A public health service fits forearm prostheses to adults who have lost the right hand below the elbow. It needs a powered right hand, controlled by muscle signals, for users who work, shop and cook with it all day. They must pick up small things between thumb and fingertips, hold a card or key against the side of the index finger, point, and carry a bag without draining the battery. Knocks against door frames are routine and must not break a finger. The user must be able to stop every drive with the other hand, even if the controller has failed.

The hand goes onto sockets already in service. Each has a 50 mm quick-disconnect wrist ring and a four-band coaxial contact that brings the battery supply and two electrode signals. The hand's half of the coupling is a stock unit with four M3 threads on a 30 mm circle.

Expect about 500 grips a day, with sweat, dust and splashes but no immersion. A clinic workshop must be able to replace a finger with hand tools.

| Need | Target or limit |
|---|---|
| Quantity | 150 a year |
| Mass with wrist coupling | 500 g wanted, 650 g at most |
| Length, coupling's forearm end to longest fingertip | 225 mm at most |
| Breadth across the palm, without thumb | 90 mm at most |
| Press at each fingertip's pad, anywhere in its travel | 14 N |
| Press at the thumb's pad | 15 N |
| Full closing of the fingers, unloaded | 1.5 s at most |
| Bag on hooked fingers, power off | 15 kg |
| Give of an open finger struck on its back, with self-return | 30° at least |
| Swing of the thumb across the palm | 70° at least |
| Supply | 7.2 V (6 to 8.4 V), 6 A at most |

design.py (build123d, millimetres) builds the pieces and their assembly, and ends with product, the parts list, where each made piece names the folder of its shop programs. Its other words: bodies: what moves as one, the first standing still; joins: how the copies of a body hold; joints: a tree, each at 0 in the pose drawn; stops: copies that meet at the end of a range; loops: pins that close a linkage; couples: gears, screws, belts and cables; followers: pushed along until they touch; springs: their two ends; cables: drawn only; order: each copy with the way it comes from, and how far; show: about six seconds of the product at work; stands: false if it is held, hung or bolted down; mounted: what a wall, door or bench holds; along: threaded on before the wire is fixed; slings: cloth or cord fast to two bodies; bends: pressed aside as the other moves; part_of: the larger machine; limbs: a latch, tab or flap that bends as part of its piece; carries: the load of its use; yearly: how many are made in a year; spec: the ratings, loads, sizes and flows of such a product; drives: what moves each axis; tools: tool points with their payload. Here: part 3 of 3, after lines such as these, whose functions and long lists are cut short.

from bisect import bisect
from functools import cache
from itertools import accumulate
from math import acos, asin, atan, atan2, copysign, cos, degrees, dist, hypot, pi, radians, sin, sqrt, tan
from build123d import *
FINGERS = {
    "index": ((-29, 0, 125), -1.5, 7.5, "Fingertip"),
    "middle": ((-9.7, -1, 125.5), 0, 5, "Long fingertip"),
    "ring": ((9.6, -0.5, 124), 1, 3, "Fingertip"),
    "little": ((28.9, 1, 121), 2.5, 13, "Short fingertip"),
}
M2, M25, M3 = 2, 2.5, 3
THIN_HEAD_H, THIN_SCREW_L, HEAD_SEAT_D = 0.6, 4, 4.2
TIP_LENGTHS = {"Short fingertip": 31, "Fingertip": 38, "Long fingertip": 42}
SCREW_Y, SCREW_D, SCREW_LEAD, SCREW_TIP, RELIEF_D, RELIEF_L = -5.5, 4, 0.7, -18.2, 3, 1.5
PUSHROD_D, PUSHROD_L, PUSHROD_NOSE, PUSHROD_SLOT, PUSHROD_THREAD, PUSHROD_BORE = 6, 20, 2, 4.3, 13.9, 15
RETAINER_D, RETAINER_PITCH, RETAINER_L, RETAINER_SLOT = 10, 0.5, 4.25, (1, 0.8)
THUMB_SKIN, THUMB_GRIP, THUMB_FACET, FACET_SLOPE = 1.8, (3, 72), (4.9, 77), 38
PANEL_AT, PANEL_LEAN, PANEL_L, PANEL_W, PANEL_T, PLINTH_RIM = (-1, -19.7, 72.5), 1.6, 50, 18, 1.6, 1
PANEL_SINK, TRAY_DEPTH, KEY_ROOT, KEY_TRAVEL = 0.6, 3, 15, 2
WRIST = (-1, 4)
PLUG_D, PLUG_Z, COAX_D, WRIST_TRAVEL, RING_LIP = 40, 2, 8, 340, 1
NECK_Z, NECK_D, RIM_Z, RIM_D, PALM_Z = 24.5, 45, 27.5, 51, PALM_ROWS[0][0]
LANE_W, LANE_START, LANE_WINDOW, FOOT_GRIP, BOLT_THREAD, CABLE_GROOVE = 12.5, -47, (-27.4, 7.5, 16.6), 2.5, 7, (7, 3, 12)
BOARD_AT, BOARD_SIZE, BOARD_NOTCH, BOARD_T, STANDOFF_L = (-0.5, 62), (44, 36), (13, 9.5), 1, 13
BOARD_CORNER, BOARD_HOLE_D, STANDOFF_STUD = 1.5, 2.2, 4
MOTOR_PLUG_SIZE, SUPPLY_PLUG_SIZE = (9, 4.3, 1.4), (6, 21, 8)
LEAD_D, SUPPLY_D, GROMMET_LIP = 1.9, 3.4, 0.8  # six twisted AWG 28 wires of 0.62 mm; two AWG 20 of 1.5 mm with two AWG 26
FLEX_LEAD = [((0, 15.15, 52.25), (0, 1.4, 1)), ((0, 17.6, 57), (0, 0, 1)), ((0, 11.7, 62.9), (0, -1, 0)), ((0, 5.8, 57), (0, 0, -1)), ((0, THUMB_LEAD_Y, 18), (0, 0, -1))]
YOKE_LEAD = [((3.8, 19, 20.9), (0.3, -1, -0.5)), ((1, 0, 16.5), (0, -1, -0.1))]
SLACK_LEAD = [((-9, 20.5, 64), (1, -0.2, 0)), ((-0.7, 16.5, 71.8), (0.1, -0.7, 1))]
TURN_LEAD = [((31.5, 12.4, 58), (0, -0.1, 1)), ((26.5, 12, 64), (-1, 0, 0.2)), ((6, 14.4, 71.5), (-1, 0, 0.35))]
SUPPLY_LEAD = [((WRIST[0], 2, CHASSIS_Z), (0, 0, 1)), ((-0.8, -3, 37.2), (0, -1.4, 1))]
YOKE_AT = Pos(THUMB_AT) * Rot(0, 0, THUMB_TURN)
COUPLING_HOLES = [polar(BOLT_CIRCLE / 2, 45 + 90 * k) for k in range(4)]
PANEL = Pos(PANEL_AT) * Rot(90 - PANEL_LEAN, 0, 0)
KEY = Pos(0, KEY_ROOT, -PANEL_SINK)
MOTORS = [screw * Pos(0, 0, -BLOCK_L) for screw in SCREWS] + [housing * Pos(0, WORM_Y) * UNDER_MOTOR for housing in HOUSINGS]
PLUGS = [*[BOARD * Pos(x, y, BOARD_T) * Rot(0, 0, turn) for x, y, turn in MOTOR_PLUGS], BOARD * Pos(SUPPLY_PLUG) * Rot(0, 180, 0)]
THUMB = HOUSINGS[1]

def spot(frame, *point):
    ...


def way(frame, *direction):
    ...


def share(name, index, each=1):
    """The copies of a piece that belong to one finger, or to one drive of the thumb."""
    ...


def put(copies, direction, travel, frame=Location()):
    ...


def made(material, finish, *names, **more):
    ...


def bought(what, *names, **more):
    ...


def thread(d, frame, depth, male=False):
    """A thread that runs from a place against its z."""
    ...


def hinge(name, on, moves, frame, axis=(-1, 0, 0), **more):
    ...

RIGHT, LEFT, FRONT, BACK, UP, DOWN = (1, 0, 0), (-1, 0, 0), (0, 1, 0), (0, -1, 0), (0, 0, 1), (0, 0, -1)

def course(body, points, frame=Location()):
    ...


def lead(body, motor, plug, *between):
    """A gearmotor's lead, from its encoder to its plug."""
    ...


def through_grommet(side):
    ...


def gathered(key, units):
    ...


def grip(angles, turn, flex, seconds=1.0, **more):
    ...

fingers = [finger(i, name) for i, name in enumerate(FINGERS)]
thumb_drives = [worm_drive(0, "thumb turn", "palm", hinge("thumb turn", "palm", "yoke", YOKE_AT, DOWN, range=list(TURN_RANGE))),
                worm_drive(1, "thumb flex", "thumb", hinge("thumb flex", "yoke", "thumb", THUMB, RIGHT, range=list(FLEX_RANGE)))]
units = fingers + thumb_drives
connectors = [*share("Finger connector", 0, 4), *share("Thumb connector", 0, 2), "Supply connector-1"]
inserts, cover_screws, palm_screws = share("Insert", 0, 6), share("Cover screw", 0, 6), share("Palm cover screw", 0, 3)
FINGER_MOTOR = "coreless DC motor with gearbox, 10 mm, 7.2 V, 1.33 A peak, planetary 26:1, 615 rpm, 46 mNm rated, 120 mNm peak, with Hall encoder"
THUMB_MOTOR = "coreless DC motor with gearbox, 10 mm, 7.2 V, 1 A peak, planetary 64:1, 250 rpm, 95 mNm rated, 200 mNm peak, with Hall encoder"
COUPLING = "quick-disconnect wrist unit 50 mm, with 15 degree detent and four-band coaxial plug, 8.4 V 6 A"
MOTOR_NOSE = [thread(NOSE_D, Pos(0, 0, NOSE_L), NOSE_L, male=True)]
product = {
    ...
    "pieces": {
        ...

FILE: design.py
        **made("phosphor bronze", "bronze", "Bearing retainer", threads=[thread(RETAINER_D, Location(), RETAINER_L, male=True)]),
        **made("brass C260", "brass", "Clevis link"),
        **made("phosphor bronze", "bronze", "Worm wheel", "Worm bush", "Worm tip bush"),
        **made("phosphor bronze", "bronze", "Pushrod", threads=[thread(SCREW_D, Pos(0, 0, PUSHROD_NOSE - PUSHROD_L), -PUSHROD_THREAD)]),
        **made("PA12", "#141414 paint", *TIP_LENGTHS, "Thumb body", "Knuckle surround"),
        **made("PA12", "#232425 plastic", "Back cover", "Palm cover", "Palm plate", "Wrist ring"),  # under matt paint
        **made("acetal (POM)", "black plastic", "Eye spacer"),
        **made("PA12", "#0c0c0e paint", "Oval panel"),
        **made("rubber CR", "black rubber", *[f"{kind} pad" for kind in TIP_LENGTHS], "Finger pad", "Thumb pad", "Palm pad", "Bellows", "Grommet"),
        **made("rubber EPDM", "black rubber", "Key seal"),
        **made("rubber CR", "#5c6264 rubber", "Edge pad"),
        **made("FR4", "green plastic", "Board"),
        **bought(COUPLING, "Socket ring", material="aluminium", finish="aluminium", grams=24),
        **bought(COUPLING, "Wrist plug", material="aluminium", finish="stainless steel", grams=36, threads=[thread(M3, Pos(*at, NECK_Z), BOLT_THREAD) for at in COUPLING_HOLES]),
        **bought(FINGER_MOTOR, "Finger gearmotor", material="steel", finish="stainless steel", grams=14.3, threads=MOTOR_NOSE),
        **bought(FINGER_MOTOR, "Finger motor shaft", material="steel", finish="steel", grams=0.2),
        **bought(THUMB_MOTOR, "Thumb gearmotor", material="steel", finish="stainless steel", grams=15.3, threads=MOTOR_NOSE),
        **bought(THUMB_MOTOR, "Thumb motor shaft", material="steel", finish="steel", grams=0.2),
        **bought("thrust ball bearing F4-9M, 4 x 9 x 4, 640 N static", "Thrust bearing shaft race", "Thrust bearing housing race", material="steel", finish="steel"),
        **bought("flanged polymer plain bearing bush 4 x 5.5 x 2.5, 80 MPa", "Knuckle bush", material="PA6-GF30", finish="dark grey plastic"),
        **bought("polymer plain bearing bush 3 x 4.5 x 3", "Middle bush", "Thumb bush", material="acetal (POM)", finish="dark grey plastic"),
        **bought("rod wiper 6 x 9 x 2, NBR", "Wiper", material="rubber NBR", finish="black rubber"),
        **bought("extension spring, stainless wire 0.6, 3.6 outside, free length 19.5, 1.8 N/mm, 2.5 N initial tension", "Return spring",
                 material="stainless spring steel 301", finish="steel", flexible=True),
        **bought("coiled spring pin ISO 8750 2 x 5", "Foot dowel", material="stainless spring steel 301", finish="steel"),
        **bought("coiled spring pin ISO 8750 2 x 10", "Wheel pin", material="stainless spring steel 301", finish="steel"),
        # Every screw in metal, each bearing retainer and each gearmotor's nose goes in with threadlocker.
        **bought("thin-head Torx screw M2.5 x 4, A2", "Knuckle axle screw", material="stainless steel", finish="stainless steel",
                 threads=[thread(M25, Location(), THIN_SCREW_L, male=True)]),
        **bought("thin-head Torx screw M2 x 4, A2", "Middle axle screw", "Eye axle screw", "Thumb axle screw", "Board screw", material="stainless steel", finish="stainless steel",
                 threads=[thread(M2, Location(), THIN_SCREW_L, male=True)]),
        **bought("thin-head Torx screw M2 x 5, A2", "Thumb screw", material="stainless steel", finish="stainless steel", threads=[thread(M2, Location(), 5, male=True)]),
        **bought("ISO4762 M2x6", "Foot screw", "Bracket screw", "Palm cover screw"),
        **bought("ISO4762 M2x12", "Cover screw"),
        **bought("ISO4762 M3x8", "Wrist screw"),
        **bought("ISO10642 M3x8", "Chassis screw"),
        **bought("INSERT M2x4", "Insert"),
        **bought("hexagon spacer M2 x 13, male and female", "Standoff", material="aluminium", finish="aluminium",
                 threads=[thread(M2, Location(), STANDOFF_STUD, male=True), thread(M2, Pos(0, 0, STANDOFF_L), STANDOFF_STUD + 1)]),
        **bought("JST ACH connector, 6 poles, 1.5 A with AWG 28, socket and plug", "Finger connector", "Thumb connector", material="PA6", finish="white plastic", grams=0.2),
        **bought("Molex Nano-Fit connector, 2 x 2 poles, side entry, 6.5 A with AWG 20, socket and plug", "Supply connector", material="PA6", finish="black plastic", grams=1.2),
    },
    "bodies": {
        "socket": ["Socket ring-1", "Wrist ring-1"],
        "palm": ["Chassis-1", "Wrist plate-1", "Wrist plug-1", "Board-1", "Back cover-1", "Knuckle surround-1", "Palm cover-1", "Palm plate-1", "Oval panel-1",
                 "Key seal-1", "Grommet-1", "Edge pad-1", "Palm pad-1", *connectors, *inserts, *cover_screws, *palm_screws, *gathered("palm", units),
                 *[copy for piece in ("Wrist screw", "Bracket screw", "Standoff", "Board screw") for copy in share(piece, 0, 4)],
                 *share("Chassis screw", 0, 2)],
        "yoke": ["Thumb yoke-1", "Bellows-1", *gathered("yoke", units)],  # the bellows hangs between palm and thumb, and only its middle goes with the yoke
        "thumb": ["Thumb body-1", "Thumb pad-1", *share("Thumb screw", 0, 2), *gathered("thumb", units)],
        **{name: copies for unit in units for name, copies in unit["bodies"].items()},
    },
    "joins": [
        *gathered("joins", units),
        ["Wrist ring-1", "Socket ring-1", "glue"], *[[copy, "Back cover-1", "glue"] for copy in ("Oval panel-1", "Key seal-1", "Edge pad-1")],
        ["Palm pad-1", "Palm plate-1", "glue"], ["Thumb pad-1", "Thumb body-1", "glue"],
        ["Bellows-1", "Palm cover-1", "glue"], ["Bellows-1", "Thumb body-1", "glue"],  # contact adhesive, which peels when the bellows is changed
        # The knurled inserts are melted in
        *[[copy, "Back cover-1", "press"] for copy in inserts[:4]], *[[copy, "Knuckle surround-1", "press"] for copy in inserts[4:]],
        *[[copy, "Board-1", "solder"] for copy in connectors],
    ],
    "joints": [hinge("wrist", "socket", "palm", Pos(*WRIST, NECK_Z / 2), UP, range=[-WRIST_TRAVEL / 2, WRIST_TRAVEL / 2], holds_by=["Socket ring-1", "Wrist plug-1"]),
               *gathered("joints", units)],
    "stops": [*gathered("stops", units), {"joint": "button", "at": KEY_TRAVEL, "between": ["button", "Back cover-1"]}],
    "followers": gathered("followers", units),
    "loops": gathered("loops", units),
    "couples": gathered("couples", units),
    "springs": gathered("springs", units),
    # The stem goes 1.2 mm: air, the switch's 0.25 mm, a squeeze of the seal and the scatter of cover and board. Then the key lies on the tray's floor, which takes any knock.
    "limbs": [{"name": "button", "of": "Oval panel-1", "box": [[-PANEL_W, -PANEL_L, -10], [PANEL_W, KEY_ROOT, 10]], "at": spot(PANEL * KEY), "axis": RIGHT, "range": [0, KEY_TRAVEL]}],
    "bends": [["Key seal-1", "button"]],
    "slings": [["Bellows-1", "palm", "thumb"]],  # a rubber boot that folds and stretches, and stops nothing
    # No drive has a brake of its own: the screws and worms lock themselves
    "drives": gathered("drives", units),

    "tools": [*gathered("tools", units), {"on": "Thumb pad-1", "at": spot(THUMB, 0, *THUMB_GRIP), "payload_kg": 0.5}],
    # VBAT, 7.2 V (6 to 8.4), 6 A: from the socket's battery by the coaxial plug, the supply lead and J7 to the 6.3 A fuse F1.
    # VM, 7.2 V, 5.4 A: from F1 to the DRV8411 bridges U2 (index, ring), U3 (middle, little) and U4 (thumb). Shunts limit a finger to 1.33 A and
    # a thumb motor to 1 A; the thumb is set first and locks itself, and then the fingers grip.
    # 3V3, 55 mA: from the regulator U5 to the controller U1, the latch U6 and the six Hall encoders.
    # Six leads of six cores (motor, 3V3, ground, encoder A and B) run from J1 to J4 to the fingers, from J5 to thumb flexion and from J6 to thumb rotation.
    # At power-up each axis opens slowly, at a third of its current, until it meets its stop; the encoders count from there.
    # Both electrodes reach U1's converter by the supply lead. The 4 N button SW1 under the oval panel clears the latch U6, which puts all bridges to sleep
    # whatever U1 does, and keeps them so. Only a new edge from U1 wakes them: it gives one after a long press, and opens the hand.
    "cables": [
        *gathered("cables", units),
        lead("thumb", MOTORS[5], PLUGS[4], *course("thumb", FLEX_LEAD, THUMB), *course("yoke", YOKE_LEAD, YOKE_AT), *course("palm", SLACK_LEAD), *through_grommet(1)),
        lead("palm", MOTORS[4], PLUGS[5], *course("palm", TURN_LEAD), *through_grommet(-1)),
        {"d": SUPPLY_D, "finish": "red rubber", "through": [
            *course("palm", SUPPLY_LEAD), ["palm", spot(PLUGS[6], 0, -SUPPLY_PLUG_SIZE[1] / 2, SUPPLY_PLUG_SIZE[2] / 2), UP]]},
    ],
    "order": [
        {"put": ["Socket ring-1", "Wrist plug-1"]},
        put("Wrist ring-1", UP, 30),
        {"group": "yoke", "steps": [
            {"put": ["Thumb yoke-1"]}, put("Worm wheel-1", BACK, 15, YOKE_AT), put("Wheel pin-1", UP, 12), put("Worm wheel-2", UP, 15), put("Wheel pin-2", RIGHT, 12, YOKE_AT)]},
        *gathered("order", thumb_drives),
        {"group": "thumb base", "steps": [{"put": ["@thumb turn"]}, put("@yoke", FRONT, 20), put("Thumb axle-1", UP, 20),
                                         put("Thumb axle screw-1", UP, 8), put("Thumb axle screw-2", DOWN, 8)]},
        {"group": "frame", "steps": [{"put": ["Chassis-1"]}, put("Wrist plate-1", DOWN, 15), put(share("Chassis screw", 0, 2), DOWN, 12)]},
        put("@frame", UP, 15), put(share("Wrist screw", 0, 4), UP, 15),
        put("@thumb base", FRONT, 30), put(share("Bracket screw", 0, 4), BACK, 12), put(share("Standoff", 0, 4), BACK, 12),
        *gathered("order", fingers),
        {"group": "board", "steps": [{"put": ["Board-1"]}, put(connectors[:6], BACK, 8), put(connectors[6], FRONT, 12)]},
        put("@board", BACK, 20), put(share("Board screw", 0, 4), BACK, 8),
        {"put": ["Palm cover-1"], "path": [[-4, 8, 0], [-10.5, 8, 0], [-35.5, 40, 0]]},
        {"group": "thumb", "steps": [
            {"put": ["@thumb flex"]}, put("Thumb body-1", UP, 50, THUMB), put(share("Thumb screw", 0, 2), FRONT, 12, THUMB), put("Thumb pad-1", BACK, 20, THUMB)]},
        put("@thumb", FRONT, 25, THUMB), put("Thumb axle-2", RIGHT, 20, THUMB), put("Thumb axle screw-3", RIGHT, 8, THUMB), put("Thumb axle screw-4", LEFT, 8, THUMB),
        # With the palm plate and the back still off, both thumb plugs go through the chassis, the grommet follows them, and all seven are plugged in from the back.
        {"put": ["Grommet-1"], "path": [[0, 8, 0], [0, 0, 12], [0, 20, 0]]},
        {"group": "surround", "steps": [{"put": ["Knuckle surround-1"]}, put(inserts[4:], FRONT, 15)]},
        {"group": "back", "steps": [
            {"put": ["Back cover-1"]}, put(inserts[:4], FRONT, 15), put("Oval panel-1", BACK, 10), put("Key seal-1", FRONT, 30), put("Edge pad-1", RIGHT, 10)]},
        put("@surround", BACK, 30), put("@back", BACK, 40),
        put("Palm plate-1", FRONT, 20), put(palm_screws + cover_screws, FRONT, 30), put("Palm pad-1", FRONT, 12),
        {"put": ["Bellows-1"], "along": "Thumb body-1"},  # it is stretched over the thumb
    ],
    "show": [
        grip((0, 0, 0, 0), 0, -20, 0.6),
        grip((40.5, 43, 5, 5), 48, 10),  # tripod grip
        grip((0, 0, 0, 0), -22, -10, wrist=45),
        grip((70, 82, 82, 85), -22, 21, wrist=90),  # key grip
        grip((0, 82, 82, 85), -22, 10, 0.8),  # pointing
        grip([row[2] for row in FINGERS.values()], 0, 0, 1.2, wrist=0),
    ],
    # A 15 kg bag hangs in the hooked fingers, motors off: its handle lies on their pads, and tries to open them.
    "carries": [{"on": share("Finger pad", 0, 4), "newtons": 150, "way": BACK}],
    "stands": False,
    "mounted": ["Socket ring-1"],
    "part_of": "forearm prosthesis",
    "spec": {"grams": 560, "volts": 7.2, "loads": [{"on": "Fingertip pad-1", "newtons": 14, "way": BACK}, {"on": "Thumb pad-1", "newtons": 15, "way": way(THUMB, *FRONT)}]},
}
